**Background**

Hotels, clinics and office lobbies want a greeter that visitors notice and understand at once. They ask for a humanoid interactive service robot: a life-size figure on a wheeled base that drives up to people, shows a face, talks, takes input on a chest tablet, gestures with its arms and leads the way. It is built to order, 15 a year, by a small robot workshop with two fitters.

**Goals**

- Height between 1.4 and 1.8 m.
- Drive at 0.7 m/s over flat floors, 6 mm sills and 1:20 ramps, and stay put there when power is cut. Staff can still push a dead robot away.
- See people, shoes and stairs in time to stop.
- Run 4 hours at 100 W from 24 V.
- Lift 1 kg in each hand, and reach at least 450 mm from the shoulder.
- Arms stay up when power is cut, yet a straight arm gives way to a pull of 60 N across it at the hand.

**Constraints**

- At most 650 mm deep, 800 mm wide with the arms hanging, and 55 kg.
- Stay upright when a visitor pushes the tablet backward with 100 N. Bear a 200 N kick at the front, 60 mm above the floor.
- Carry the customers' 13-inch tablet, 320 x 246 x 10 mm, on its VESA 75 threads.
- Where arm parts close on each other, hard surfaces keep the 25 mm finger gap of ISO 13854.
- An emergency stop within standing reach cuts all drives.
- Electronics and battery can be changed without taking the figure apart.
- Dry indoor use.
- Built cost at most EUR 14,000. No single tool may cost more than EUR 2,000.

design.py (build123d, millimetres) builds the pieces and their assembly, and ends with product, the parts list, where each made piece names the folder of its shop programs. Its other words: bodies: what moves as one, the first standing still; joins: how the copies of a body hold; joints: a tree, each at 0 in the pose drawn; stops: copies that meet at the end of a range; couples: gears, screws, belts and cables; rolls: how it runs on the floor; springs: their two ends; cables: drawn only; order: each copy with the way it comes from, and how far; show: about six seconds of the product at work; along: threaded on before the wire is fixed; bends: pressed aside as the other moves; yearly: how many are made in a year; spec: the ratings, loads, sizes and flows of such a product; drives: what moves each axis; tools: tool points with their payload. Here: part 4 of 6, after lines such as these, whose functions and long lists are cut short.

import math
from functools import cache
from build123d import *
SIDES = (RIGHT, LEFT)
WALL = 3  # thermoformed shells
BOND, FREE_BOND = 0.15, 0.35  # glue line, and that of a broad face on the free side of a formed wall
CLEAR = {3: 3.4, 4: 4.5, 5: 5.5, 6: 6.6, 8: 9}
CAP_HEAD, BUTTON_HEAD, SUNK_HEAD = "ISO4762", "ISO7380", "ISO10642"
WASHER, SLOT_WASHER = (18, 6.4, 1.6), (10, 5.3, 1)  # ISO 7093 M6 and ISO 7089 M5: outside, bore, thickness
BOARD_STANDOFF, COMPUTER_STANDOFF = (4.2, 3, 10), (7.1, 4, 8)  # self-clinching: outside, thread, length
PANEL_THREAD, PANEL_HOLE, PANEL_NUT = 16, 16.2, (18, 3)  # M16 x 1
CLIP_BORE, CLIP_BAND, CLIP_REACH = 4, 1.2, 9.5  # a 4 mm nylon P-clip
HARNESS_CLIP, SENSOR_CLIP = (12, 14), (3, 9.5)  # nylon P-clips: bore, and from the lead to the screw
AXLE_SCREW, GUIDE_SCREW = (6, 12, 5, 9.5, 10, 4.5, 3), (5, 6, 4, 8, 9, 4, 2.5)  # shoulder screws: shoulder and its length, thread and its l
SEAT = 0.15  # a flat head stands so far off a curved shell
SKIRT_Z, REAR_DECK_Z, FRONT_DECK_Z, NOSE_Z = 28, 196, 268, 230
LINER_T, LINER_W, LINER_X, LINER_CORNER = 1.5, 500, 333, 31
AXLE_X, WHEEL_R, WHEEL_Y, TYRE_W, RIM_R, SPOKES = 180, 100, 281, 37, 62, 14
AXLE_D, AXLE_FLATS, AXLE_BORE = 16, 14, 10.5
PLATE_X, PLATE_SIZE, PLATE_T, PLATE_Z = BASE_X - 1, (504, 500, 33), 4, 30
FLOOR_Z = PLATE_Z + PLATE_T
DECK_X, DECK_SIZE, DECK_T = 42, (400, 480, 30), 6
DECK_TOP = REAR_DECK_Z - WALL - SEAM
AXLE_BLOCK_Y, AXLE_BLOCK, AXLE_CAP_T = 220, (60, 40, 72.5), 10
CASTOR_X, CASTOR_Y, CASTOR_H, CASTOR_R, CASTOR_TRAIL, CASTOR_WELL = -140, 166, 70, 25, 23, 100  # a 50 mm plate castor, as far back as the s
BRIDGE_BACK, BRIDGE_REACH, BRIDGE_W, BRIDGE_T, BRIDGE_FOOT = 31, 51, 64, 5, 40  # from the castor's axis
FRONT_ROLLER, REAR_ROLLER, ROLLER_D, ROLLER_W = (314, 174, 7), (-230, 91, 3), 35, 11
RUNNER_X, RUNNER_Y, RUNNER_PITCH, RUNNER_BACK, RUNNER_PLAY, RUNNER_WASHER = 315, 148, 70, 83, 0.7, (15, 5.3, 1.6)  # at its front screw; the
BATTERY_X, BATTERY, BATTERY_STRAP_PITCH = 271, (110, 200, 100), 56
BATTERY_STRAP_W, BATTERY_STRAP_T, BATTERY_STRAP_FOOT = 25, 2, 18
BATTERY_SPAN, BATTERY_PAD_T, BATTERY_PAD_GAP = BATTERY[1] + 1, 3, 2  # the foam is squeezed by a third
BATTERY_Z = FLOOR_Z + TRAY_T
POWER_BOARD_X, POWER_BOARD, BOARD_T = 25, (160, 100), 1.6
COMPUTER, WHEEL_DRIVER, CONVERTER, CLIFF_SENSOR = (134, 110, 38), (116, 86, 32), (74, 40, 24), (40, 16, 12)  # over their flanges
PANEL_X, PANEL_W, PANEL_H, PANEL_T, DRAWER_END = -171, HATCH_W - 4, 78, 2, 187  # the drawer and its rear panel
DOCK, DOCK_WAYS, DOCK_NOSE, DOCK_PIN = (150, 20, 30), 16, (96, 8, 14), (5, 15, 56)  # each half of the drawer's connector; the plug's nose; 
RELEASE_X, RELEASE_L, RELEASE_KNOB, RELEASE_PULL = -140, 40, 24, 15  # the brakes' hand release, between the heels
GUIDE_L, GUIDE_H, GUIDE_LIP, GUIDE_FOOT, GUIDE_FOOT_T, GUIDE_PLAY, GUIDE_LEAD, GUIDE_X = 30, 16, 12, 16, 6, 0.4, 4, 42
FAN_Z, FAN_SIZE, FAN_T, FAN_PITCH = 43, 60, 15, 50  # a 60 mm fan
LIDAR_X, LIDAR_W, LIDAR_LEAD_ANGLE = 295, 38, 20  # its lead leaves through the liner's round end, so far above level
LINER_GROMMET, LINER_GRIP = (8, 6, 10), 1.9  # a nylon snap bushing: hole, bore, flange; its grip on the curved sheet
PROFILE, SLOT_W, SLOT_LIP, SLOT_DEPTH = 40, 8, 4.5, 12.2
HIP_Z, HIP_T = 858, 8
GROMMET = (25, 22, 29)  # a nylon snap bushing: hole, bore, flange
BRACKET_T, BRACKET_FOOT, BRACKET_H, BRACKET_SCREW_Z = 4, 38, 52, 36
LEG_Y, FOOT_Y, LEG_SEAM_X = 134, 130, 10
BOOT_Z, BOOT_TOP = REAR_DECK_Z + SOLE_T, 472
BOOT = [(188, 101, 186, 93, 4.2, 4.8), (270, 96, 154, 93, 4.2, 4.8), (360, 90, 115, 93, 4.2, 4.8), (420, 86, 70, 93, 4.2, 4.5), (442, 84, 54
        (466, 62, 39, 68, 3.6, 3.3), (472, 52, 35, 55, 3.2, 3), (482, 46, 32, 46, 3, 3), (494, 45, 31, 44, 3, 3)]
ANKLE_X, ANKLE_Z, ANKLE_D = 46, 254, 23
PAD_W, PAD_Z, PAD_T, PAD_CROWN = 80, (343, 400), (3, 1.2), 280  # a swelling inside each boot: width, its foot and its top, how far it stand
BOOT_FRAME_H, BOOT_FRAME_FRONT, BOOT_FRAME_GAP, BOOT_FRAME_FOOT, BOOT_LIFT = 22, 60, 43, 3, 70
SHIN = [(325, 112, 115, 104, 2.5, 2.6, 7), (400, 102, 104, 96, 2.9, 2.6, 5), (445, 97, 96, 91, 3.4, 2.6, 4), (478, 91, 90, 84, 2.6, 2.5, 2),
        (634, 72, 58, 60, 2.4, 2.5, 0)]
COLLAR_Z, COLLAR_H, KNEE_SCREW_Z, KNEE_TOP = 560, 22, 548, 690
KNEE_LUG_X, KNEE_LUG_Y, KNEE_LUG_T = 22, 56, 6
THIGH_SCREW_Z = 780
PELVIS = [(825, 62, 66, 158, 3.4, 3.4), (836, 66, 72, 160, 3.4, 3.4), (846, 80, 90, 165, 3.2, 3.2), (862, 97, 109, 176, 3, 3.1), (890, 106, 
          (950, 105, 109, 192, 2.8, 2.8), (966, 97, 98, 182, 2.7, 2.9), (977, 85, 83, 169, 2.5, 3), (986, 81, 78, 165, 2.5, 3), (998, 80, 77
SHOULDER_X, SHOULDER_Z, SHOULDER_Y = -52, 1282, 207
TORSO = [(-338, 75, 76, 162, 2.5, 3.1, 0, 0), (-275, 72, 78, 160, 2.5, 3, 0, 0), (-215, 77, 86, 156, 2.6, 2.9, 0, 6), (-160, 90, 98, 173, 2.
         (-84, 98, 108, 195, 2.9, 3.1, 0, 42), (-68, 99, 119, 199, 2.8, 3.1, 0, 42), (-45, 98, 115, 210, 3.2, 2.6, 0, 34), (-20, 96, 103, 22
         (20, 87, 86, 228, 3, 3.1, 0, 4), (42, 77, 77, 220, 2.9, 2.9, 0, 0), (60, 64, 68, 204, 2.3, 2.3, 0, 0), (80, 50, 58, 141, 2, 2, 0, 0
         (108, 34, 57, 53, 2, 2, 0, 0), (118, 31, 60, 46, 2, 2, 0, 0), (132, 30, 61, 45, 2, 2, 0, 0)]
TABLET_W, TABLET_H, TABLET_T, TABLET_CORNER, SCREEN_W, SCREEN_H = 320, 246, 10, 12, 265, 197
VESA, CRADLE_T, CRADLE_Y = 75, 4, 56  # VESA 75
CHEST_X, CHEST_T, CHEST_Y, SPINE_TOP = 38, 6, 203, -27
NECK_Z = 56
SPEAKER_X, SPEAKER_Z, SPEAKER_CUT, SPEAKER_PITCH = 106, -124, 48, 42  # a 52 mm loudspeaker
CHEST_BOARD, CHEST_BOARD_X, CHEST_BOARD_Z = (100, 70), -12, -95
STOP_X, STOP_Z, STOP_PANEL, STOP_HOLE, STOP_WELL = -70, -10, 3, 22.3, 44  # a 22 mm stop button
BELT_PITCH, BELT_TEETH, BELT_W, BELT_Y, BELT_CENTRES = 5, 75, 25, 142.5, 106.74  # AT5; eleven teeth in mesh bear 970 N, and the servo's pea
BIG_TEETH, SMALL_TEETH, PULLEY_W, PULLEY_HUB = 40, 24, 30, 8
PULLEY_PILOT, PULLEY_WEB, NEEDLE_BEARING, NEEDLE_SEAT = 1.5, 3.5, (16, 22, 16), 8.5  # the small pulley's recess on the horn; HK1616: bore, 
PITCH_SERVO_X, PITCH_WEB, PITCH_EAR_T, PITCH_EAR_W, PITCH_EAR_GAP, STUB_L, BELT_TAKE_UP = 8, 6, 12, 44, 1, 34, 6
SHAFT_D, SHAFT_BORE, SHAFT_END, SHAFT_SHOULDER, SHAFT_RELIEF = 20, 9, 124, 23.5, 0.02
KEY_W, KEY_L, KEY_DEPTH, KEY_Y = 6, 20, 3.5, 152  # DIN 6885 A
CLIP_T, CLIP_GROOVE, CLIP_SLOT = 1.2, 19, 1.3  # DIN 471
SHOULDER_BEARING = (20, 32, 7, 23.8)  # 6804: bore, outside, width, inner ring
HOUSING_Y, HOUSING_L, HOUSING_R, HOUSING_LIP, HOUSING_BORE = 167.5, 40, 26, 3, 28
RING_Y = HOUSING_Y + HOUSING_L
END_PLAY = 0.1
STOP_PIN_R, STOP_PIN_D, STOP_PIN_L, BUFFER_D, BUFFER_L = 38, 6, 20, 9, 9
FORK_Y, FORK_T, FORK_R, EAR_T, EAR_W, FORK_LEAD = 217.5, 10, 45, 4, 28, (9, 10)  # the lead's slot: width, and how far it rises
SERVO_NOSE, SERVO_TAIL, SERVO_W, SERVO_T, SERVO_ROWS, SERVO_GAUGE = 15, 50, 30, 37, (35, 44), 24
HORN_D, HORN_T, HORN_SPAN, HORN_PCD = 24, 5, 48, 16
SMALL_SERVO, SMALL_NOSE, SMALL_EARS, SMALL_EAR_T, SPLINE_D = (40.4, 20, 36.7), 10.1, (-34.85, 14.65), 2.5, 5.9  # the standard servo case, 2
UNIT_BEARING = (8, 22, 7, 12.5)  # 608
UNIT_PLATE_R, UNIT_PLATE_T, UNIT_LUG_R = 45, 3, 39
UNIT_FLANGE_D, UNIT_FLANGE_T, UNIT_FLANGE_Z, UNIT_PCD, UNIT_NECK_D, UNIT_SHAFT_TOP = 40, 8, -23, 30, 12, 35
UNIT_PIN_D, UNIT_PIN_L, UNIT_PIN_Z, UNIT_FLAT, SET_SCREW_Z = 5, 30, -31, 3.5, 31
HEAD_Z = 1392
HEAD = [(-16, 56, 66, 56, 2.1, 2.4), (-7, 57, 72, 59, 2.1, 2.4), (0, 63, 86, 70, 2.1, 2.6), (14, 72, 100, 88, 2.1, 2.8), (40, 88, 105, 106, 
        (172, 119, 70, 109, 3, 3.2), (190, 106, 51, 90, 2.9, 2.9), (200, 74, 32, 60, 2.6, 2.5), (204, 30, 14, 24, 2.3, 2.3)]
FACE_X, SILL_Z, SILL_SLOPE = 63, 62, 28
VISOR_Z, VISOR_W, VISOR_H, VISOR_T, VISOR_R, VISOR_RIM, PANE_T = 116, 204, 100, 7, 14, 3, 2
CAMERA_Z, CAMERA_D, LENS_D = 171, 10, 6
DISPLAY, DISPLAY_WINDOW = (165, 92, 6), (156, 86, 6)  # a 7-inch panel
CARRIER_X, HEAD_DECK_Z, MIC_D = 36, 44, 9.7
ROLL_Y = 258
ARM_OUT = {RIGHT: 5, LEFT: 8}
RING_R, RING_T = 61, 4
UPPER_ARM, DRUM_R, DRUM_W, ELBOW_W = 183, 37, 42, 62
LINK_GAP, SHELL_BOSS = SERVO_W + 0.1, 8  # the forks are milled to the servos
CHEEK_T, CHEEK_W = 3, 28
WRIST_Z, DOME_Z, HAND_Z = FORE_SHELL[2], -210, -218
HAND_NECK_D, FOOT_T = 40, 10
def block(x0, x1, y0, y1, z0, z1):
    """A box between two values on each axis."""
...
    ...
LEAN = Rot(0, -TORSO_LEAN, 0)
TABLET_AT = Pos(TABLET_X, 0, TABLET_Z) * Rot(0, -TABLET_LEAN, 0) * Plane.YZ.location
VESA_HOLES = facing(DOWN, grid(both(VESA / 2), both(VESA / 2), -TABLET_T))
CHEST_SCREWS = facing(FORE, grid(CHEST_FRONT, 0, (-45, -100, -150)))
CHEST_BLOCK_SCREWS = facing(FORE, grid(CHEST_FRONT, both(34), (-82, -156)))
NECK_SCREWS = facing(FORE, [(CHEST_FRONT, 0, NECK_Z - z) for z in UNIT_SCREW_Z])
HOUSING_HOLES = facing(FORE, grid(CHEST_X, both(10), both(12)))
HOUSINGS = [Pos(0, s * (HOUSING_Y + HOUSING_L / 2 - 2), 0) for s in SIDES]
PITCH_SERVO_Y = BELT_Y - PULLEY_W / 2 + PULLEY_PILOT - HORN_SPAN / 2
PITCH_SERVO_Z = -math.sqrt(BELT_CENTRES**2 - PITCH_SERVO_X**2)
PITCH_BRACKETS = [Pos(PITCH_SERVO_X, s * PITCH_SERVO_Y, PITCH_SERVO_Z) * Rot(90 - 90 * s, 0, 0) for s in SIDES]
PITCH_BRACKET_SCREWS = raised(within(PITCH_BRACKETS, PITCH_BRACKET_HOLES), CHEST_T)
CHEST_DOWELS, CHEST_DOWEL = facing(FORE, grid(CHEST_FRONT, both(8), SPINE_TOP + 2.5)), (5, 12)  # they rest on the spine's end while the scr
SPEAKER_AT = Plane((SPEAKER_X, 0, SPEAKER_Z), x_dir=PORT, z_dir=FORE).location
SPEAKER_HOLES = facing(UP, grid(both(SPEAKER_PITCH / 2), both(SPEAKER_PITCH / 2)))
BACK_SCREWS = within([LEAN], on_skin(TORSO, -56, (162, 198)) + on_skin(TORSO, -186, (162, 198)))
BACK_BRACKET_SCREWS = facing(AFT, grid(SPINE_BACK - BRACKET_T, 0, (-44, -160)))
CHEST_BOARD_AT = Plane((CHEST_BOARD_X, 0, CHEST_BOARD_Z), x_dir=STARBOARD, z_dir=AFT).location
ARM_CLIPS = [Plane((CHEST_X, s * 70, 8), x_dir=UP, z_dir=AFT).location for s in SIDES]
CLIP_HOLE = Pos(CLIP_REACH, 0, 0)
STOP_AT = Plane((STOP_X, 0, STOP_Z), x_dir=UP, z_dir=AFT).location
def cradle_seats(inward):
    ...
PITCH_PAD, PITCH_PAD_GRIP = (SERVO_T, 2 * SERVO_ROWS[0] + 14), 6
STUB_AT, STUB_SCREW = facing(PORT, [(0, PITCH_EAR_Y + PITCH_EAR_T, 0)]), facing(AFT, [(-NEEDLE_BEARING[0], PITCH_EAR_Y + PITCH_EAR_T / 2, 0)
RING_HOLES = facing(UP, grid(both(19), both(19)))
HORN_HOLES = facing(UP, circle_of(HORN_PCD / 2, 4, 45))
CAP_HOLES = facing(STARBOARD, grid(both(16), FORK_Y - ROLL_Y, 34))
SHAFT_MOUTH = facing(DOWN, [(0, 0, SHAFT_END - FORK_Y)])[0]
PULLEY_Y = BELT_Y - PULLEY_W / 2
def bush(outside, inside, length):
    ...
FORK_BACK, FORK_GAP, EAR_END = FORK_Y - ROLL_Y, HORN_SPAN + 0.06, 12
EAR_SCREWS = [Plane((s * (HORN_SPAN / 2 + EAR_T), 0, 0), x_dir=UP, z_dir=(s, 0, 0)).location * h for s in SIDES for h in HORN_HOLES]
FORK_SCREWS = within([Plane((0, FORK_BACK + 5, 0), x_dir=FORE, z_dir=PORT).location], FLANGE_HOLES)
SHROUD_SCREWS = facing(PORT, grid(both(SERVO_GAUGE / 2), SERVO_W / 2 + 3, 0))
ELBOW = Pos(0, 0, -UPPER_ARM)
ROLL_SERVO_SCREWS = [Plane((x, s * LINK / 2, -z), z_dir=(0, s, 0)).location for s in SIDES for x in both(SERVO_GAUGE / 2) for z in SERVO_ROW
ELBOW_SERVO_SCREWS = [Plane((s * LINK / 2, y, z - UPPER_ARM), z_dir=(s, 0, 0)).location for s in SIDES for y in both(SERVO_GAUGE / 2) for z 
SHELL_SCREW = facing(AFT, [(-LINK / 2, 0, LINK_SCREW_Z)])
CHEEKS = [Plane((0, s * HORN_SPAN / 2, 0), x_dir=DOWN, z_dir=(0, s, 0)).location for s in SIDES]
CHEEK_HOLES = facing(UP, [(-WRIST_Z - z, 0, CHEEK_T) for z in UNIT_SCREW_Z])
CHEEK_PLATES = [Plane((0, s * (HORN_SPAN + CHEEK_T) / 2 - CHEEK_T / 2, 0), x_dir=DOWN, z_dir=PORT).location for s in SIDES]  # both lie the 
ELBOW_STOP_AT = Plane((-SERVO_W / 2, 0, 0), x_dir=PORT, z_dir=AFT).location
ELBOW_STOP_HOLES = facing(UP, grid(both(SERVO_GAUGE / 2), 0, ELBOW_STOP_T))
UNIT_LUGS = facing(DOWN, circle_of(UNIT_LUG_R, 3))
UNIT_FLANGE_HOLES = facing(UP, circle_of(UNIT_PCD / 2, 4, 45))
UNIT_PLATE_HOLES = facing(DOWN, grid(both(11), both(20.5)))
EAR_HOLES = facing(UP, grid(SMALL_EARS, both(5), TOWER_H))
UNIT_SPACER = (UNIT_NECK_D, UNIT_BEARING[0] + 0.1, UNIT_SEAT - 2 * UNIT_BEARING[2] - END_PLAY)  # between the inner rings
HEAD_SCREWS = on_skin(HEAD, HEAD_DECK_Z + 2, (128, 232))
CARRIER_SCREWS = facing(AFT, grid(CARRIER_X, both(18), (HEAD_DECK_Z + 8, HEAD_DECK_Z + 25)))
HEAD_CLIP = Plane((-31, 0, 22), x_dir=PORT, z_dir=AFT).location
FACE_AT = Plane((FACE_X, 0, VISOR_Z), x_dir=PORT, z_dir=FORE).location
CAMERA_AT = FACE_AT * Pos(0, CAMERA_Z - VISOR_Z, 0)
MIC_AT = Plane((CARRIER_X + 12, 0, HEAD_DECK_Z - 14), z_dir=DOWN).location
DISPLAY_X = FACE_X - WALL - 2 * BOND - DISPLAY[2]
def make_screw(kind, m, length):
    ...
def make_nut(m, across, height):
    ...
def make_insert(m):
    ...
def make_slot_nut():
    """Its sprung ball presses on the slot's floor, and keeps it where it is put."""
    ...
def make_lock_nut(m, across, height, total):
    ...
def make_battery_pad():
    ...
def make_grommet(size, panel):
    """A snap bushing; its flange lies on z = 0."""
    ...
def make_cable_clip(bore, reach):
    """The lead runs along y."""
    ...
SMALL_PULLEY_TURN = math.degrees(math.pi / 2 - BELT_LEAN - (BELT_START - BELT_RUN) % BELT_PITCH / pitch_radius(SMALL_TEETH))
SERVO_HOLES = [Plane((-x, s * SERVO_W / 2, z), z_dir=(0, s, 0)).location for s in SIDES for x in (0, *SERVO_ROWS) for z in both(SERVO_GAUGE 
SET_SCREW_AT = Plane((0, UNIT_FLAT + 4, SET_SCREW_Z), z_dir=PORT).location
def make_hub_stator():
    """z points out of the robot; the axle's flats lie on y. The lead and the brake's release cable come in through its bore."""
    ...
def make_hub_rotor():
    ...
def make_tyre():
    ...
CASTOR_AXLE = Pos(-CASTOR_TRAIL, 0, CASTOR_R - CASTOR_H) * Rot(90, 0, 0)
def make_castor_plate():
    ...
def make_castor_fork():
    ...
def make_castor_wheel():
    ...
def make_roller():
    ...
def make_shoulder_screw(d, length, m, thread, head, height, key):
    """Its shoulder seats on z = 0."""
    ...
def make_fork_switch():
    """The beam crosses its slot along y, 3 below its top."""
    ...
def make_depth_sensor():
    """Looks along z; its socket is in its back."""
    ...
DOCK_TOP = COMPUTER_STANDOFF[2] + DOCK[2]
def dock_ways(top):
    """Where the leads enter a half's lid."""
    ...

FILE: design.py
def dock_half(top):
    length, width, _ = DOCK
    add(block(*both(length / 2 - 12), *both(width / 2), 0, top))
    add(block(*both(length / 2), *both(width / 2), 0, 2))
    holes(raised(flange_holes(DOCK), 2), CLEAR[4], 2)
    holes(raised(facing(UP, dock_ways(top)), 3), 7.2, 3)


def make_dock_plug():
    """The drawer's half; its nose and its pointed pins look along y."""
    (length, depth, height), (d, reach, x), face = DOCK_NOSE, DOCK_PIN, DOCK[1] / 2
    with BuildPart() as plug:
        dock_half(DOCK[2])
        add(block(*both(length / 2), face, face + depth, 4, 4 + height))
        with Locations(*facing(PORT, grid(both(x), face, 4 + height / 2))):
            Cylinder(d / 2, reach - 4, align=(Align.CENTER, Align.CENTER, Align.MIN))
            with Locations((0, 0, reach - 4)):
                Cone(d / 2, 0.8, 4, align=(Align.CENTER, Align.CENTER, Align.MIN))
    return plug.part

def make_dock_socket():
    """The fixed half; its insert floats, and its contacts are shrouded."""
    (length, depth, height), (d, reach, x), face, z = DOCK_NOSE, DOCK_PIN, -DOCK[1] / 2, COMPUTER_STANDOFF[2] + 4
    with BuildPart() as socket:
        dock_half(DOCK_TOP)
        add(block(*both(DOCK[0] / 2), face, face + 0.5, 0, DOCK_TOP), mode=Mode.SUBTRACT)
        add(block(*both(length / 2 + 0.3), face, face + depth + 0.5, z - 0.3, z + height + 0.3), mode=Mode.SUBTRACT)
        holes(facing(STARBOARD, grid(both(x), face, z + height / 2)), d + 0.3, reach + 1)
    return socket.part


def make_release_body():
    """A threaded barrel, from which two Bowden cables and the contact's lead hang."""
    with BuildPart() as body:
        turned([(0, -RELEASE_L), (PANEL_THREAD / 2, -RELEASE_L), (PANEL_THREAD / 2, 0), (11, 0), (11, 3), (10, 4), (4.05, 4), (4.05, -30), (0, -30)])
    return body.part


def make_release_knob():
    """Pulled up and turned, it stays up."""
    r = RELEASE_KNOB / 2
    with BuildPart() as knob:
        revolve(rounded(Plane.XZ, [(0, -28), (4, -28), (4, 4.05), (6, 4.05), (6, 18, 3), (r, 20, 1.5), (r, 28, 4), (0, 28)]), Axis.Z)
    return knob.part


def make_battery():
    with BuildPart() as battery:
        Box(*BATTERY, align=(Align.CENTER, Align.CENTER, Align.MIN))
        fillet(battery.edges(), 4)
    return battery.part


CASES = {"Computer": (COMPUTER, 11, 8), "Wheel driver": (WHEEL_DRIVER, 7, 6), "Logic converter": (CONVERTER, 3, 3), "Cliff sensor": (CLIFF_SENSOR, 1)}  # size, sockets, fins


def unit_sockets(size, count):
    """A row along one edge of the lid."""
    return [((i + 0.5 - count / 2) * (size[0] - 28) / count, 8 - size[1] / 2, size[2] - 3) for i in range(count)]


@cache
def make_cased_unit(size, sockets, fins=0):
    """Electronics in a case with a flange at each end."""
    length, width, height = size
    with BuildPart() as unit:
        add(block(*both(length / 2 - 12), *both(width / 2), 0, height))
        fillet(unit.edges().filter_by(Axis.Z), 2)
        add(block(*both(length / 2), *both(width / 2), 0, 2))
        holes(raised(flange_holes(size), 2), CLEAR[4], 2)
        with Locations(*unit_sockets(size, sockets)):
            Box(8, 9, 3, align=(Align.CENTER, Align.CENTER, Align.MIN), mode=Mode.SUBTRACT)
        if fins:
            with Locations((0, 7, height)):
                with GridLocations(0, (width - 22) / fins, 1, fins):
                    Box(length - 30, (width - 22) / fins - 2, 10, mode=Mode.SUBTRACT)
    return unit.part


def make_lidar():
    """Hangs from its foot at z = 0; the beam leaves the round head."""
    with BuildPart() as lidar:
        with BuildSketch():
            RectangleRounded(LIDAR_W, LIDAR_W, 6)
        extrude(amount=-19)
        rods([Pos(0, 0, -19)], 35, 14)
        fillet(lidar.edges().group_by(Axis.Z)[0], 2)
        holes(LIDAR_HOLES, 3, 6)
    return lidar.part


def make_fan_frame():
    with BuildPart() as frame:
        with BuildSketch():
            RectangleRounded(FAN_SIZE, FAN_SIZE, 4)
            Circle(28.5, mode=Mode.SUBTRACT)
        extrude(amount=-FAN_T)
        with BuildSketch():
            Circle(14.5)
            with PolarLocations(21, 3, 270):
                Rectangle(17, 3.8)
        extrude(amount=-2.4)
        holes(FAN_HOLES, 4.3, FAN_T)
    return frame.part


def make_fan_rotor():
    with BuildPart() as rotor:
        rods([Pos(0, 0, -2.45)], 29, FAN_T - 3)
        with PolarLocations(20, 7):
            with Locations(Pos(0, 0, -8.5) * Rot(40, 0, 0)):
                Box(13, 14, 1)
    return rotor.part


def make_switch():
    with BuildPart() as switch:
        add(block(-10.5, 10.5, -7.5, 7.5, 0, 2))
        add(block(-9.5, 9.5, -6.35, 6.35, -11, 0))
        extrude(rounded(Plane.XZ, [(-8.3, 2), (8.3, 2), (8.3, 5.1), (0, 3.1), (-8.3, 3.1)]), amount=5, both=True)
        extrude(rounded(Plane.XZ, [(-10, -PANEL_T - 0.05), (10, -PANEL_T - 0.05), (9.4, -8), (-9.4, -8)]), amount=2, both=True)  # its catches
        for x in both(3.5):
            add(block(x - 0.4, x + 0.4, -2.4, 2.4, -17, -11))
    return switch.part


def make_charge_socket():
    with BuildPart() as socket:
        turned([(0, -12), (PANEL_THREAD / 2, -12), (PANEL_THREAD / 2, 0), (9.5, 0), (9.5, 2), (7.5, 2), (7.5, 8), (6.6, 8), (6.6, 0), (0, 0)])
        rods(facing(UP, circle_of(3.8, 3, 90, 6)), 2, 22)
    return socket.part


def make_reset_button():
    with BuildPart() as button:
        turned([(0, -16), (PANEL_THREAD / 2, -16), (PANEL_THREAD / 2, 0), (9, 0), (9, 1), (8, 2), (6.2, 2), (6.2, 1), (6, 1), (6, 2), (0, 2)])
        for x in both(3):
            add(block(x - 0.25, x + 0.25, -1.4, 1.4, -20, -16))
    return button.part


def make_sonar():
    with BuildPart() as sensor:
        turned([(0, -24), (PANEL_THREAD / 2, -24), (PANEL_THREAD / 2, 0), (11, 0), (10, 2), (7, 2), (7, 1.5), (0, 1.5)])
    return sensor.part


def make_ankle_plug():
    with BuildPart() as plug:
        r = ANKLE_D / 2
        turned([(0, 1.6), (r, 1.3), (r + 1.2, 0.6), (r + 1.2, 0), (r - 0.1, 0), (r - 0.1, -4), (r + 0.4, -4), (r - 0.4, -7), (r - 1.2, -7), (r - 1.2, 0), (0, 0)])
        with PolarLocations(r, 4, 45):
            with Locations((0, 0, -4.5)):
                Box(4, 3, 7, mode=Mode.SUBTRACT)
    return plug.part


def make_tablet():
    """The glass lies at z = 0."""
    with BuildPart() as case:
        with BuildSketch():
            RectangleRounded(TABLET_W, TABLET_H, TABLET_CORNER)
        extrude(amount=-TABLET_T)
        fillet(case.edges().group_by(Axis.Z)[0], 5)
        with BuildSketch():
            RectangleRounded(TABLET_W - 4, TABLET_H - 4, TABLET_CORNER - 2)
        extrude(amount=-1, mode=Mode.SUBTRACT)
        holes(VESA_HOLES, 4, 7)
    return case.part


def make_tablet_bezel():
    with BuildPart() as bezel:
        with BuildSketch():
            RectangleRounded(TABLET_W - 4, TABLET_H - 4, TABLET_CORNER - 2)
            Rectangle(SCREEN_W, SCREEN_H, mode=Mode.SUBTRACT)
        extrude(amount=-1)
        holes([Pos(-(TABLET_W + SCREEN_W) / 4 + 1, 0, 0)], 13, 0.5)  # home button
        holes([Pos((TABLET_W + SCREEN_W) / 4 - 1, 0, 0)], 3, 0.5)  # camera
    return bezel.part


def make_tablet_screen():
    with BuildPart() as screen:
        Box(SCREEN_W, SCREEN_H, 1, align=(Align.CENTER, Align.CENTER, Align.MAX))
    return screen.part


def make_display():
    with BuildPart() as panel:
        Box(*DISPLAY, align=(Align.CENTER, Align.CENTER, Align.MIN))
        add(block(-40, 40, -22, 22, -8, 0))  # its driver board
    return panel.part


def make_camera():
    with BuildPart() as camera:
        turned([(0, -22), (CAMERA_D / 2, -22), (CAMERA_D / 2, 0), (LENS_D / 2 - 0.2, 0), (LENS_D / 2 - 0.2, VISOR_T - 1), (0, VISOR_T - 0.5)])
    return camera.part


def make_microphone():
    with BuildPart() as capsule:
        turned([(0, -5), (MIC_D / 2, -5), (MIC_D / 2, -0.5), (0, -0.5)])
    return capsule.part


def make_speaker():
    with BuildPart() as speaker:
        with BuildSketch():
            RectangleRounded(52, 52, 5)
        extrude(amount=0.8)
        turned([(0, -32), (20, -32), (20, -18), (22, -18), (SPEAKER_CUT / 2 - 0.6, 0), (SPEAKER_CUT / 2, 0.1), (SPEAKER_CUT / 2, 2), (0, 2)])
        turned([(0, -11), (8.6, -14), (18, 1), (18, 2), (0, 2)], Mode.SUBTRACT)
        holes(raised(SPEAKER_HOLES, 0.8), CLEAR[3], 0.8)
    return speaker.part


def make_stop_body():
    with BuildPart() as body:
        turned([(0, -13), (11, -13), (11, 0), (14.75, 0), (14.75, 10), (13.7, 11), (9.1, 11), (9.1, 5), (0, 5)])
    return body.part


def make_stop_head():
    with BuildPart() as head:
        revolve(rounded(Plane.XZ, [(0, 10), (9, 10), (9, 20), (20, 20, 1.5), (20, 39, 9.5), (0, 39)]), Axis.Z)
    return head.part


def make_stop_contacts():
    with BuildPart() as contacts:
        add(block(*both(14.75), *both(14.75), -19, -13))
        for x in both(5):
            add(block(x - 4.85, x + 4.85, -19, 19, -47, -19))
        holes(facing(DOWN, grid(both(5), both(14), -47)), 6.5, 2)
    return contacts.part


# ---------------------------------------------------------------- Where each copy goes: the right side's first, then the left's, then the neck's

def lifted(places, z):
    return [Pos(0, 0, z) * p for p in places]


def slot_nuts(screws, grip):
    """Behind screws that go through so much into a profile's upright slot."""
    return [Plane(p.position, x_dir=UP, z_dir=Plane(p).z_dir).location for p in raised(screws, -grip - SLOT_LIP)]


CHEST = Pos(SHOULDER_X, 0, SHOULDER_Z)
HEAD_AT = Pos(SHOULDER_X, 0, HEAD_Z)


def shoulder_axis(y):
    """On each shoulder's axis: z points out, y up."""
    return [CHEST * Plane((0, s * y, 0), x_dir=(-s, 0, 0), z_dir=(0, s, 0)).location for s in SIDES]


def shoulder_axis_at(*ys):
    return [p for pair in zip(*(shoulder_axis(y) for y in ys)) for p in pair]


WHEELS = [Plane((AXLE_X, s * WHEEL_Y, WHEEL_R), x_dir=FORE, z_dir=(0, s, 0)).location for s in SIDES]
PANEL_AT, UNITS_Z = Pos(PANEL_X, 0, FLOOR_Z), FLOOR_Z + COMPUTER_STANDOFF[2]
CLIFFS = lifted(within(CLIFF_MOUNTS, [CLIFF_SEAT]) + within(REAR_CLIFF_MOUNTS, [REAR_CLIFF_SEAT]), FLOOR_Z)
ROLLER_AXLES = lifted([arm * roller_axle(roller, s)[0] for arms, roller in ((FRONT_ARMS, FRONT_ROLLER), (REAR_ARMS, REAR_ROLLER)) for s, arm in zip(SIDES, arms)], PLATE_Z)
RUNNER_SCREWS, SPRINGS = lifted(within(RUNNERS, RUNNER_HOLES), FLOOR_Z), lifted(within(RUNNERS, [SPRING_AT]), FLOOR_Z)
DEPTH_SENSORS = within(DEPTH_MOUNTS, [DEPTH_SEAT])
PANEL_FAN = [PANEL_AT * FAN_AT * Pos(0, 0, -PANEL_T)]
LIDAR_AT = Pos(LIDAR_X, 0, REAR_DECK_Z - LINER_T)
FOOT_SEAMS = [p * Pos(LEG_SEAM_X, 0, 0) for p in FEET]
LEG_SEAMS = [p * Pos(LEG_SEAM_X, 0, 0) for p in POSTS]
ALL_BOOT_SCREWS, ALL_SHIN_SCREWS = within(FOOT_SEAMS, BOOT_SCREWS), within(LEG_SEAMS, SHIN_SCREWS)
ALL_BRACKETS = lifted(within(POSTS, BRACKETS), DECK_TOP) + lifted(within([SPINE_AT], BRACKETS), HIP_Z + HIP_T)
BRACKET_SCREWS = within(ALL_BRACKETS, facing(FORE, [(BRACKET_T, 0, BRACKET_SCREW_Z)]))
HOUSINGS_AT = [CHEST * Plane((0, s * HOUSING_Y, 0), x_dir=FORE, z_dir=(0, s, 0)).location for s in SIDES]
BELTS = [CHEST * Plane((0, s * BELT_Y, 0), x_dir=(PITCH_SERVO_X, 0, PITCH_SERVO_Z), z_dir=STARBOARD).location for s in SIDES]
SMALL_PULLEYS = [p * Pos(BELT_CENTRES, 0, 0) * Rot(0, 0, SMALL_PULLEY_TURN) * Rot(90 + 90 * s, 0, 0) for s, p in zip(SIDES, BELTS)]
PITCH_SERVOS = [CHEST * Plane((PITCH_SERVO_X, s * PITCH_SERVO_Y, PITCH_SERVO_Z), x_dir=DOWN, z_dir=(0, s, 0)).location for s in SIDES]
SHOULDER_BEARINGS = shoulder_axis_at(HOUSING_Y + HOUSING_LIP, RING_Y - END_PLAY - SHOULDER_BEARING[2])
FORKS = [CHEST * Pos(0, s * ROLL_Y, 0) * Rot(0, 0, 90 - 90 * s) for s in SIDES]
STOP_PINS = within(FORKS, facing(STARBOARD, [(0, FORK_BACK + FORK_T + 0.6, STOP_PIN_R)]))
ARMS = [CHEST * Pos(0, s * ROLL_Y, 0) * Rot(s * ARM_OUT[s], 0, 0) for s in SIDES]
SHROUDS = [p * Rot(0, 0, 90 - 90 * s) for s, p in zip(SIDES, ARMS)]
ELBOWS = within(ARMS, [ELBOW])
ELBOW_SERVOS = within(ELBOWS, [Plane((0, 0, 0), x_dir=DOWN, z_dir=PORT).location])
ROLL_SERVO = Plane((0, 0, 0), x_dir=UP, z_dir=FORE).location
ELBOW_STOPS = within(ELBOWS, [ELBOW_STOP_AT])
ALL_CHEEKS = within(ELBOWS, CHEEKS)
WRISTS = within(ELBOWS, [Pos(0, 0, WRIST_Z)])
HANDS = within(ELBOWS, [Pos(0, 0, HAND_Z)])
UNITS = [*WRISTS, CHEST * Pos(0, 0, NECK_Z) * Rot(0, 180, 0)]
UNIT_BEARINGS = within(UNITS, [Pos(), Pos(0, 0, UNIT_BEARING[2] + UNIT_SPACER[2])])
CHEST_BOARD_HOLES = within([CHEST * CHEST_BOARD_AT], board_holes(CHEST_BOARD))
CLIPS = [*within([CHEST], ARM_CLIPS), HEAD_AT * HEAD_CLIP]
KNEE_SEATS, THIGH_SEATS, BACK_SEATS = within(POSTS, post_screw(KNEE_SCREW_Z)), within(POSTS, post_screw(THIGH_SCREW_Z)), within([CHEST], BACK_BRACKET_SCREWS)

# Seam tabs: the formed half that they are bonded to, its copy, their places
TABS = [(f"{name} {end}", i, within([at], seam_tabs(rows, heights))) for name, ats, rows, ends in (
    ("Boot", FOOT_SEAMS, BOOT, {"front": (380,), "rear": (290,)}),
    *((f"{side} shin", [at], [(*row[:6], s * row[6]) for row in SHIN], {"front": (528,), "rear": (492,)}) for side, s, at in zip(("Right", "Left"), SIDES, LEG_SEAMS)),
    ("Pelvis", [PELVIS_AT], PELVIS, {"front": (945,), "rear": (885,)}), ("Torso", [CHEST * LEAN], TORSO, {"front": (-290, -135, 88), "rear": (-190,)}),
    ("Head", [HEAD_AT], HEAD, {"front": (70,), "rear": (135,)})) for i, at in enumerate(ats) for end, heights in ends.items()]

# Screws: standard, thread, length, places
SCREWS = {
    "Pillar foot screw, thread lock": (CAP_HEAD, 6, 16, flipped(lifted(PILLARS, PLATE_Z))),
    "Deck screw, nylon patch": (SUNK_HEAD, 6, 16, lifted(PILLARS, DECK_TOP)),
    "Axle block screw, thread lock": (CAP_HEAD, 6, 16, flipped(lifted(within(AXLE_BLOCKS, AXLE_HOLES), PLATE_Z))),
    "Axle cap screw, thread lock": (CAP_HEAD, 6, 20, lifted(within(AXLE_BLOCKS, AXLE_HOLES), WHEEL_R + AXLE_FLATS / 2 + AXLE_CAP_T)),
    "Castor screw, thread lock": (BUTTON_HEAD, 6, 8, flipped(lifted(within(CASTORS, CASTOR_HOLES), CASTOR_H - 2))),
    "Bridge screw, thread lock": (CAP_HEAD, 5, 10, lifted(PLATE_THREADS[5], FLOOR_Z + BRIDGE_T)),
    "Roller arm screw, thread lock": (SUNK_HEAD, 5, 16, lifted(ARM_HOLES, FLOOR_Z)),
    "Guide screw, nylon patch": (BUTTON_HEAD, 4, 10, lifted(within(GUIDES, GUIDE_HOLES), FLOOR_Z + GUIDE_FOOT_T)),
    "Cliff mount screw, nylon patch": (BUTTON_HEAD, 4, 8, lifted(CLIFF_FEET, FLOOR_Z + 3)),
    "Unit screw, nylon patch": (BUTTON_HEAD, 4, 8, raised(within(CLIFFS, CLIFF_HOLES), 2)),
    "Drawer screw, nylon patch": (BUTTON_HEAD, 4, 8, lifted(DRAWER_HOLES, FLOOR_Z)),
    "Computer screw, nylon patch": (BUTTON_HEAD, 4, 8, lifted(UNIT_FEET, UNITS_Z + 2)),
    "Battery strap screw, nylon patch": (BUTTON_HEAD, 4, 8, lifted(BATTERY_FEET, BATTERY_Z + BATTERY_STRAP_T)),
    "Drawer socket screw, nylon patch": (BUTTON_HEAD, 4, 6, lifted(DOCK_FEET, FLOOR_Z + 2)),
    "Power board screw": (BUTTON_HEAD, 3, 6, lifted(POWER_BOARD_FEET, FLOOR_Z + BOARD_STANDOFF[2] + BOARD_T)),
    "Fan screw": (BUTTON_HEAD, 4, 25, raised(within(PANEL_FAN, FAN_HOLES), PANEL_T)),
    "Spring seat screw, nylon patch": (BUTTON_HEAD, 4, 8, lifted(within(SPRING_SEATS, SPRING_SEAT_HOLES), FLOOR_Z + 4)),
    "Bumper switch screw, nylon patch": (BUTTON_HEAD, 3, 6, lifted(PLATE_THREADS[3], FLOOR_Z + 2)),
    "Liner screw, nylon patch": (BUTTON_HEAD, 4, 10, raised(within(LINER_BRACKETS, LINER_BRACKET_HOLES), LINER_BRACKET_T)),
    "Depth sensor screw": (BUTTON_HEAD, 3, 6, raised(within(DEPTH_SENSORS, DEPTH_HOLES), 2)),
    "Deck clip screw": (BUTTON_HEAD, 4, 8, raised(DECK_CLIP_HOLES, 2 * CLIP_BAND)),
    "Lidar screw": (SUNK_HEAD, 3, 6, raised(within([LIDAR_AT], LIDAR_HOLES), LINER_T + LINER_PROUD)),
    "Post foot screw, thread lock": (CAP_HEAD, 8, 25, flipped(lifted(POSTS, PLATE_Z))),
    "Post head screw, thread lock": (CAP_HEAD, 8, 25, lifted(POSTS, HIP_Z + HIP_T)),
    "Spine screw, thread lock": (CAP_HEAD, 8, 25, flipped(lifted([SPINE_AT], HIP_Z))),
    "Bracket foot screw, thread lock": (BUTTON_HEAD, 5, 10, raised(within(ALL_BRACKETS, BRACKET_HOLES), BRACKET_T)),
    "Bracket screw, thread lock": (BUTTON_HEAD, 6, 14, BRACKET_SCREWS),
    "Sole screw": (BUTTON_HEAD, 5, 14, lifted(within(FEET, TOE_HOLES), BOOT_Z)),
    "Heel screw": (BUTTON_HEAD, 5, 16, lifted(within(FEET, HEEL_HOLES), BOOT_Z + BOOT_FRAME_FOOT)),
    "Boot screw": (BUTTON_HEAD, 4, 10, raised(ALL_BOOT_SCREWS, SEAT)),
    "Shin block screw": (BUTTON_HEAD, 4, 12, within(POSTS, KNEE_LUG_HOLES)),
    "Shin screw": (BUTTON_HEAD, 4, 10, raised(ALL_SHIN_SCREWS, SEAT)),
    "Knee screw": (BUTTON_HEAD, 6, 16, raised(KNEE_SEATS, WASHER[2])),
    "Thigh screw": (BUTTON_HEAD, 6, 16, raised(THIGH_SEATS, WASHER[2])),
    "Hip frame screw": (BUTTON_HEAD, 4, 14, flipped(lifted(HIP_FRAME_HOLES, HIP_Z))),
    "Pelvis screw": (BUTTON_HEAD, 4, 10, raised(within([PELVIS_AT], PELVIS_SCREWS), SEAT)),
    "Chest plate screw, thread lock": (CAP_HEAD, 6, 16, within([CHEST], CHEST_SCREWS)),
    "Chest block screw": (BUTTON_HEAD, 4, 10, raised(within([CHEST], CHEST_BLOCK_SCREWS), 4)),
    "Tablet screw": (BUTTON_HEAD, 4, 10, raised(within([CHEST * TABLET_AT], VESA_HOLES), CRADLE_T)),
    "Cradle screw": (CAP_HEAD, 4, 16, within([CHEST], cradle_seats(WALL + 5))),
    "Back bracket screw": (BUTTON_HEAD, 6, 16, raised(BACK_SEATS, WASHER[2])),
    "Chest board screw": (BUTTON_HEAD, 3, 6, raised(CHEST_BOARD_HOLES, BOARD_T)),
    "Torso screw": (BUTTON_HEAD, 4, 10, within([CHEST], BACK_SCREWS)),
    "Housing screw, thread lock": (CAP_HEAD, 5, 16, raised(within([CHEST], within(HOUSINGS, HOUSING_HOLES)), CHEST_T)),
    "Ring screw, thread lock": (BUTTON_HEAD, 4, 12, within(shoulder_axis(RING_Y + RING_T), RING_HOLES)),
    "Pitch servo screw, thread lock": (CAP_HEAD, 4, 12, [p for at in PITCH_SERVOS for p in within([at], raised([h for h in SERVO_HOLES if h.position.X > -SERVO_ROWS[1]], PITCH_PAD_GRIP))
                                                         if Plane(p).z_dir.X > 0]),
    "Pitch bracket screw, thread lock": (CAP_HEAD, 5, 16, raised(within([CHEST], PITCH_BRACKET_SCREWS), SLOT_WASHER[2])),
    "Pulley screw, thread lock": (CAP_HEAD, 3, 8, within(raised(SMALL_PULLEYS, PULLEY_PILOT + PULLEY_WEB - PULLEY_W / 2), HORN_HOLES)),
    "Fork screw, thread lock": (CAP_HEAD, 4, 10, within(FORKS, FORK_SCREWS)),
    "Ear screw, thread lock": (CAP_HEAD, 3, 8, within(FORKS, EAR_SCREWS)),
    "Cap screw": (BUTTON_HEAD, 3, 14, within(FORKS, CAP_HOLES)),
    "Shroud screw": (BUTTON_HEAD, 4, 8, within(SHROUDS, SHROUD_SCREWS)),
    "Roll servo screw, thread lock": (BUTTON_HEAD, 4, 8, within(ARMS, ROLL_SERVO_SCREWS)),
    "Elbow servo screw, thread lock": (CAP_HEAD, 4, 8, within(ARMS, ELBOW_SERVO_SCREWS)),
    "Elbow stop screw, thread lock": (CAP_HEAD, 4, 12, within(ELBOW_STOPS, ELBOW_STOP_HOLES)),
    "Arm shell screw": (BUTTON_HEAD, 4, 12, raised(within(ARMS, SHELL_SCREW), SHELL_BOSS)),
    "Horn screw, thread lock": (BUTTON_HEAD, 3, 8, within(raised(ALL_CHEEKS, CHEEK_T), HORN_HOLES)),
    "Elbow cap screw": (SUNK_HEAD, 3, 12, raised(ALL_CHEEKS, (ELBOW_W - HORN_SPAN) / 2)),
    "Cheek screw, thread lock": (BUTTON_HEAD, 4, 10, within(ALL_CHEEKS, CHEEK_HOLES)),
    "Dome screw": (CAP_HEAD, 3, 12, raised(within(WRISTS, UNIT_LUGS), 8)),
    "Bearing plate screw, thread lock": (BUTTON_HEAD, 3, 8, raised(within(UNITS, UNIT_PLATE_HOLES), UNIT_PLATE_T)),
    "Small servo screw, thread lock": (CAP_HEAD, 3, 8, raised(within(UNITS, EAR_HOLES), SMALL_EAR_T)),

    "Flange screw, thread lock": (CAP_HEAD, 4, 16, flipped(within(raised(UNITS, UNIT_FLANGE_Z - FOOT_T), UNIT_FLANGE_HOLES))),
    "Neck screw, thread lock": (CAP_HEAD, 4, 12, within([CHEST], NECK_SCREWS)),
    "Clip screw": (BUTTON_HEAD, 4, 8, raised(within(CLIPS, [CLIP_HOLE]), 2 * CLIP_BAND)),
    "Carrier screw": (CAP_HEAD, 3, 8, raised(within([HEAD_AT], CARRIER_SCREWS), 4)),
    "Head screw": (BUTTON_HEAD, 4, 10, raised(within([HEAD_AT], HEAD_SCREWS), SEAT)),
}

# Heat-set inserts: thread, places, the piece that they are melted into
INSERTS = {
    "Bumper insert": (4, RUNNER_SCREWS, "Bumper runner"),
    "Guide insert": (4, raised(lifted(DRAWER_HOLES, FLOOR_Z), -PANEL_T), "Drawer guide"),
    "Cliff insert": (4, within(CLIFFS[:2], CLIFF_HOLES), "Cliff mount"),
    "Rear cliff insert": (4, within(CLIFFS[2:], CLIFF_HOLES), "Rear cliff mount"),
    "Depth insert": (3, within(DEPTH_SENSORS, DEPTH_HOLES), "Depth mount"),
    "Boot insert": (4, raised(ALL_BOOT_SCREWS, -WALL - 0.3), "Boot frame"),
    "Shin block insert": (4, raised(within(POSTS, KNEE_LUG_HOLES), -KNEE_LUG_T), "Shin block"),
    "Knee insert": (4, raised(ALL_SHIN_SCREWS, -WALL - 0.3), "Knee"),
    "Hip frame insert": (4, flipped(lifted(HIP_FRAME_HOLES, HIP_Z + HIP_T)), "Hip frame"),
    "Pelvis insert": (4, raised(within([PELVIS_AT], PELVIS_SCREWS), -WALL - 0.3), "Hip frame"),
    "Cradle insert": (4, within([CHEST], cradle_seats(-1)), "Tablet cradle"),
    "Torso insert": (4, raised(SCREWS["Torso screw"][3], -WALL - 0.3), "Back bracket"),
    "Chest board insert": (3, CHEST_BOARD_HOLES, "Back bracket"),
    "Cap insert": (3, raised(SCREWS["Cap screw"][3], -FORK_T), "Shoulder cap"),
    "Arm shell insert": (4, SCREWS["Arm shell screw"][3], "Upper arm core"),
    "Forearm insert": (3, within(WRISTS, UNIT_LUGS), "Forearm shell"),
    "Carrier insert": (3, within([HEAD_AT], CARRIER_SCREWS), "Display carrier"),
    "Clip insert": (4, [CLIPS[2] * CLIP_HOLE], "Head frame"),
    "Head insert": (4, raised(within([HEAD_AT], HEAD_SCREWS), -WALL - 0.3), "Head frame"),
}

AT = {
    "Bottom plate": [Pos(0, 0, PLATE_Z)],
    "Deck plate": [Pos(0, 0, DECK_TOP - DECK_T)],
    "Pillar": lifted(PILLARS, FLOOR_Z),
    "Axle block": lifted(AXLE_BLOCKS, FLOOR_Z),
    "Axle cap": lifted(AXLE_BLOCKS, WHEEL_R + AXLE_FLATS / 2),
    **dict.fromkeys(("Hub motor stator", "Hub motor rotor", "Tyre"), WHEELS),
    "Castor bridge": lifted(CASTORS, FLOOR_Z),
    **dict.fromkeys(("Castor plate", "Castor fork"), lifted(CASTORS, CASTOR_H)),
    "Castor wheel": within(lifted(CASTORS, CASTOR_H), [CASTOR_AXLE]),
    "Front roller arm": lifted(FRONT_ARMS, PLATE_Z),
    "Rear roller arm": lifted(REAR_ARMS, PLATE_Z),
    "Anti-tip roller": raised(ROLLER_AXLES, AXLE_SCREW[1] / 2),
    "Roller axle, thread lock": ROLLER_AXLES,
    "Battery tray": [Pos(BATTERY_X, 0, FLOOR_Z)],
    "Battery": [Pos(BATTERY_X, 0, BATTERY_Z)],
    "Battery strap": lifted(BATTERY_STRAPS, BATTERY_Z),
    "Battery pad": lifted(BATTERY_STRAPS, BATTERY_Z + BATTERY[2] + BATTERY_PAD_GAP),
    "Drawer guide": lifted(GUIDES, FLOOR_Z),
    "Board standoff": lifted(POWER_BOARD_FEET, FLOOR_Z),
    "Computer standoff": lifted(UNIT_FEET, FLOOR_Z),
    "Power board": lifted([POWER_BOARD_AT], FLOOR_Z + BOARD_STANDOFF[2]),
    "Computer": lifted([COMPUTER_AT], UNITS_Z),
    "Wheel driver": lifted([WHEEL_DRIVER_AT], UNITS_Z),
    "Logic converter": lifted([LOGIC_SUPPLY_AT], UNITS_Z),
    "Drawer plug": lifted([DOCK_PLUG_AT], UNITS_Z),
    "Drawer socket": lifted([DOCK_SOCKET_AT], FLOOR_Z),
    "Cliff mount": lifted(CLIFF_MOUNTS, FLOOR_Z),
    "Rear cliff mount": lifted(REAR_CLIFF_MOUNTS, FLOOR_Z),
    "Cliff sensor": CLIFFS,
    "Service drawer": [Pos(0, 0, FLOOR_Z)],
    **dict.fromkeys(("Fan frame", "Fan rotor"), PANEL_FAN),
    "Fan nut": flipped(raised(within(PANEL_FAN, FAN_HOLES), -FAN_T)),
    "Main switch": [PANEL_AT * SWITCH_AT],
    "Reset button": [PANEL_AT * RESET_AT],
    "Charge socket": [PANEL_AT * CHARGE_AT],
    "Ultrasonic sensor": within([PANEL_AT], SONARS),
    "Panel nut": flipped(raised(within([PANEL_AT], [RESET_AT, CHARGE_AT, *SONARS]), -PANEL_T)),
    **dict.fromkeys(("Base shell", "Bumper", "Hip frame"), [Pos()]),
    "Well floor": lifted(FEET, REAR_DECK_Z - WALL),
    "Well wall": FEET,
    "Bumper runner": lifted(RUNNERS, FLOOR_Z),
    "Runner screw, nylon patch": RUNNER_SCREWS,
    "Runner washer": raised(RUNNER_SCREWS, GUIDE_SCREW[1] - RUNNER_WASHER[2]),
    "Spring seat": lifted(SPRING_SEATS, FLOOR_Z),
    "Bumper spring": SPRINGS,
    "Bumper switch": lifted(FORK_SWITCHES, FLOOR_Z),
    **dict.fromkeys(("Brake release body", "Brake release knob"), [RELEASE_AT]),
    "Brake release nut": flipped(raised([RELEASE_AT], -DECK_T)),
    "Deck grommet": lifted(DECK_LEAD_WAYS, DECK_TOP),
    "Harness clip": HARNESS_CLIPS,
    "Sensor lead clip": SENSOR_CLIPS,
    "Slot liner": [LINER_AT],
    "Liner bracket": LINER_BRACKETS,
    "Liner grommet": within([LINER_AT], LINER_LEADS),
    "Depth mount": DEPTH_MOUNTS,
    "Depth sensor": DEPTH_SENSORS,
    "Lidar": [LIDAR_AT],
    "Leg post": lifted(POSTS, FLOOR_Z),
    "Post bracket": ALL_BRACKETS,
    "Bracket slot nut": slot_nuts(BRACKET_SCREWS, BRACKET_T),
    "Sole": lifted(FEET, REAR_DECK_Z),
    **dict.fromkeys(("Boot front", "Boot rear", "Boot frame", "Instep insert", "Toe cap", "Toe strap"), FOOT_SEAMS),
    "Boot pad": [p * Rot(0, 0, 90 + 90 * s) * Pos(0, BOOT[0][3] + FREE_BOND, PAD_Z[0]) for s, p in zip(SIDES, FOOT_SEAMS)],
    "Ankle plug": within(FOOT_SEAMS, ANKLES),
    **dict.fromkeys(("Right shin front", "Right shin rear"), LEG_SEAMS[:1]),
    **dict.fromkeys(("Left shin front", "Left shin rear"), LEG_SEAMS[1:]),
    "Seam tab": [p for _, _, places in TABS for p in places],
    **dict.fromkeys(("Knee", "Shin block"), POSTS),
    "Knee slot nut": slot_nuts(KNEE_SEATS, 4),
    "Right thigh": POSTS[:1],
    "Left thigh": POSTS[1:],
    "Thigh slot nut": slot_nuts(THIGH_SEATS, 4),
    "Large washer": KNEE_SEATS + THIGH_SEATS + BACK_SEATS,
    "Hip plate": [Pos(0, 0, HIP_Z)],
    "Grommet": lifted(LEAD_WAYS, HIP_Z + HIP_T),
    "Cable clip": CLIPS,
    **dict.fromkeys(("Pelvis front", "Pelvis rear"), [PELVIS_AT]),
    "Spine": lifted([SPINE_AT], HIP_Z + HIP_T),
    "Spine slot nut": slot_nuts(SCREWS["Chest plate screw, thread lock"][3], CHEST_T) + slot_nuts(BACK_SEATS, BRACKET_T),
    **dict.fromkeys(("Chest plate", "Chest block", "Tablet cradle", "Back bracket"), [CHEST]),
    "Chest dowel": flipped(within([CHEST], CHEST_DOWELS)),
    **dict.fromkeys(("Torso front", "Torso rear"), [CHEST * LEAN]),
    **dict.fromkeys(("Tablet", "Tablet bezel", "Tablet screen"), [CHEST * TABLET_AT]),
    "Loudspeaker": [CHEST * SPEAKER_AT],
    "Loudspeaker screw": raised(within([CHEST * SPEAKER_AT], SPEAKER_HOLES), 0.8),
    "Chest board": [CHEST * CHEST_BOARD_AT],
    **dict.fromkeys(("Stop button body", "Stop button head", "Stop button contacts"), [CHEST * STOP_AT]),
    "Stop button nut": flipped(raised([CHEST * STOP_AT], -STOP_PANEL)),
    "Shoulder housing": HOUSINGS_AT,
    **dict.fromkeys(("Shoulder bearing inner ring", "Shoulder bearing outer ring"), SHOULDER_BEARINGS),
    "Shoulder spacer": shoulder_axis(HOUSING_Y + HOUSING_LIP + SHOULDER_BEARING[2]),
    "Shoulder ring": [CHEST * Plane.XZ.offset(-s * (RING_Y + RING_T / 2) - RING_T / 2).location for s in SIDES],
    "Shoulder shaft": shoulder_axis(FORK_Y),
    "Pulley sleeve": shoulder_axis(PULLEY_Y + PULLEY_W + PULLEY_HUB),
    "Key": [CHEST * Pos(0, s * KEY_Y, SHAFT_D / 2 - KEY_DEPTH) * Rot(0, 0, 90) for s in SIDES],
    "Big pulley": shoulder_axis(BELT_Y),
    "Circlip": shoulder_axis(PULLEY_Y - CLIP_T - 0.05),
    "Timing belt": BELTS,
    "Slot washer": within([CHEST], PITCH_BRACKET_SCREWS),
    "Pitch bracket": within([CHEST], PITCH_BRACKETS),
    "Pulley stub": flipped(within(within([CHEST], PITCH_BRACKETS), STUB_AT)),
    "Stub set screw, thread lock": within(within([CHEST], PITCH_BRACKETS), STUB_SCREW),
    "Needle bearing": raised(SMALL_PULLEYS, NEEDLE_SEAT - PULLEY_W / 2),
    "Small pulley": SMALL_PULLEYS,
    "Pitch servo case": PITCH_SERVOS,
    "Pitch servo output": raised(SMALL_PULLEYS, PULLEY_PILOT - (PULLEY_W + HORN_SPAN) / 2),
    **dict.fromkeys(("Shoulder fork", "Shoulder cap"), FORKS),
    "Shoulder shroud": SHROUDS,
    "Shaft bush": within(shoulder_axis(FORK_Y), [SHAFT_MOUTH]),
    "Stop pin": STOP_PINS,
    "Stop buffer": raised(STOP_PINS, STOP_PIN_L - BUFFER_L),
    "Roll servo case": within(ARMS, [ROLL_SERVO]),
    "Roll servo output": within(FORKS, [ROLL_SERVO]),
    **dict.fromkeys(("Upper arm link", "Upper arm core", "Upper arm shell"), ARMS),
    **dict.fromkeys(("Elbow servo case", "Elbow servo output"), ELBOW_SERVOS),
    **dict.fromkeys(("Elbow drum", "Forearm shell", "Forearm lip"), ELBOWS),
    "Elbow stop": ELBOW_STOPS,
    "Forearm cheek": within(ELBOWS, CHEEK_PLATES),
    "Elbow cap": raised(ALL_CHEEKS, CHEEK_T),
    "Wrist dome": WRISTS,
    "Right hand": HANDS[:1],
    "Left hand": HANDS[1:],
    **dict.fromkeys(("Bearing block", "Bearing plate", "Flanged shaft", "Servo coupler", "Small servo case", "Small servo output"), UNITS),
    **dict.fromkeys(("Unit bearing inner ring", "Unit bearing outer ring"), UNIT_BEARINGS),
    "Bearing spacer": raised(UNITS, UNIT_BEARING[2]),
    "Flange pin": within(UNITS, [Pos(UNIT_PCD / 2, 0, UNIT_PIN_Z)]),
    "Coupler set screw, thread lock": within(UNITS, [SET_SCREW_AT]),
    **dict.fromkeys(("Head front", "Head rear", "Head frame", "Display carrier", "Visor frame"), [HEAD_AT]),
    "Visor window": raised([HEAD_AT * FACE_AT], VISOR_T - PANE_T),
    "Face display": raised([HEAD_AT * FACE_AT], DISPLAY_X - FACE_X),
    "Camera": [HEAD_AT * CAMERA_AT],
    "Microphone": [HEAD_AT * MIC_AT],
    **{name: row[3] for name, row in SCREWS.items()},
    **{name: row[1] for name, row in INSERTS.items()},
}


def placed(name, piece):
    return [at * piece for at in AT[name]]


def screws(name):
    return placed(name, make_screw(*SCREWS[name][:3]))


def inserts(name):
    return placed(name, make_insert(INSERTS[name][0]))


if __name__ == "__main__":
    assembly = Compound(children=[
        *placed("Bottom plate", make_bottom_plate()),  # Bottom plate
        *placed("Deck plate", make_deck_plate()),  # Deck plate
        *placed("Pillar", make_pillar()),  # Pillar
        *placed("Axle block", make_axle_block()),  # Axle block
        *placed("Axle cap", make_axle_cap()),  # Axle cap
        *placed("Hub motor stator", make_hub_stator()),  # Hub motor stator
        *placed("Hub motor rotor", make_hub_rotor()),  # Hub motor rotor
        *placed("Tyre", make_tyre()),  # Tyre
        *placed("Castor bridge", make_castor_bridge()),  # Castor bridge
        *placed("Castor plate", make_castor_plate()),  # Castor plate
        *placed("Castor fork", make_castor_fork()),  # Castor fork
        *placed("Castor wheel", make_castor_wheel()),  # Castor wheel
        *placed("Front roller arm", make_front_roller_arm()),  # Front roller arm
        *placed("Rear roller arm", make_rear_roller_arm()),  # Rear roller arm
        *placed("Anti-tip roller", make_roller()),  # Anti-tip roller
        *placed("Roller axle, thread lock", make_shoulder_screw(*AXLE_SCREW)),  # Roller axle, thread lock
        *placed("Battery tray", make_battery_tray()),  # Battery tray
        *placed("Battery", make_battery()),  # Battery
        *placed("Battery strap", make_battery_strap()),  # Battery strap
        *placed("Battery pad", make_battery_pad()),  # Battery pad
        *placed("Drawer guide", make_drawer_guide()),  # Drawer guide
        *placed("Board standoff", bush(*BOARD_STANDOFF)),  # Board standoff
        *placed("Computer standoff", bush(*COMPUTER_STANDOFF)),  # Computer standoff
        *placed("Power board", make_power_board()),  # Power board
        *placed("Computer", make_cased_unit(*CASES["Computer"])),  # Computer
        *placed("Wheel driver", make_cased_unit(*CASES["Wheel driver"])),  # Wheel driver
        *placed("Logic converter", make_cased_unit(*CASES["Logic converter"])),  # Logic converter
        *placed("Drawer plug", make_dock_plug()),  # Drawer plug
        *placed("Drawer socket", make_dock_socket()),  # Drawer socket
        *placed("Cliff mount", make_cliff_mount()),  # Cliff mount
        *placed("Rear cliff mount", make_rear_cliff_mount()),  # Rear cliff mount
        *placed("Cliff sensor", make_cased_unit(*CASES["Cliff sensor"])),  # Cliff sensor
        *placed("Service drawer", make_service_drawer()),  # Service drawer
        *placed("Fan frame", make_fan_frame()),  # Fan frame
        *placed("Fan rotor", make_fan_rotor()),  # Fan rotor
        *placed("Fan nut", make_lock_nut(4, 7, 3.2, 5)),  # Fan nut
        *placed("Main switch", make_switch()),  # Main switch
        *placed("Reset button", make_reset_button()),  # Reset button
        *placed("Charge socket", make_charge_socket()),  # Charge socket
        *placed("Ultrasonic sensor", make_sonar()),  # Ultrasonic sensor
        *placed("Panel nut", make_nut(PANEL_THREAD, *PANEL_NUT)),  # Panel nut
        *placed("Base shell", make_base_shell()),  # Base shell
        *placed("Well floor", make_well_floor()),  # Well floor
        *placed("Well wall", make_well_wall()),  # Well wall
        *placed("Bumper", make_bumper()),  # Bumper
        *placed("Hip frame", make_hip_frame()),  # Hip frame
        *placed("Bumper runner", make_bumper_runner()),  # Bumper runner
        *placed("Runner screw, nylon patch", make_shoulder_screw(*GUIDE_SCREW)),  # Runner screw, nylon patch
        *placed("Runner washer", bush(*RUNNER_WASHER)),  # Runner washer
        *placed("Spring seat", make_spring_seat()),  # Spring seat
        *placed("Bumper spring", make_bumper_spring()),  # Bumper spring
        *placed("Bumper switch", make_fork_switch()),  # Bumper switch
        *placed("Brake release body", make_release_body()),  # Brake release body
        *placed("Brake release knob", make_release_knob()),  # Brake release knob
        *placed("Brake release nut", make_nut(PANEL_THREAD, *PANEL_NUT)),  # Brake release nut
        *placed("Deck grommet", make_grommet(GROMMET, DECK_T)),  # Deck grommet
        *placed("Harness clip", make_cable_clip(*HARNESS_CLIP)),  # Harness clip
        *placed("Sensor lead clip", make_cable_clip(*SENSOR_CLIP)),  # Sensor lead clip
        *placed("Slot liner", make_slot_liner()),  # Slot liner
        *placed("Liner bracket", make_liner_bracket()),  # Liner bracket
        *placed("Liner grommet", make_grommet(LINER_GROMMET, LINER_GRIP)),  # Liner grommet
        *placed("Lidar", make_lidar()),  # Lidar
        *placed("Depth mount", make_depth_mount()),  # Depth mount
        *placed("Depth sensor", make_depth_sensor()),  # Depth sensor
        *placed("Leg post", make_leg_post()),  # Leg post
        *placed("Post bracket", make_post_bracket()),  # Post bracket
        *placed("Bracket slot nut", make_slot_nut()),  # Bracket slot nut
        *placed("Sole", make_sole()),  # Sole
        *placed("Boot front", make_boot_front()),  # Boot front
        *placed("Boot rear", make_boot_rear()),  # Boot rear
        *placed("Boot frame", make_boot_frame()),  # Boot frame
        *placed("Boot pad", make_boot_pad()),  # Boot pad
        *placed("Instep insert", make_instep_insert()),  # Instep insert
        *placed("Toe cap", make_toe_cap()),  # Toe cap
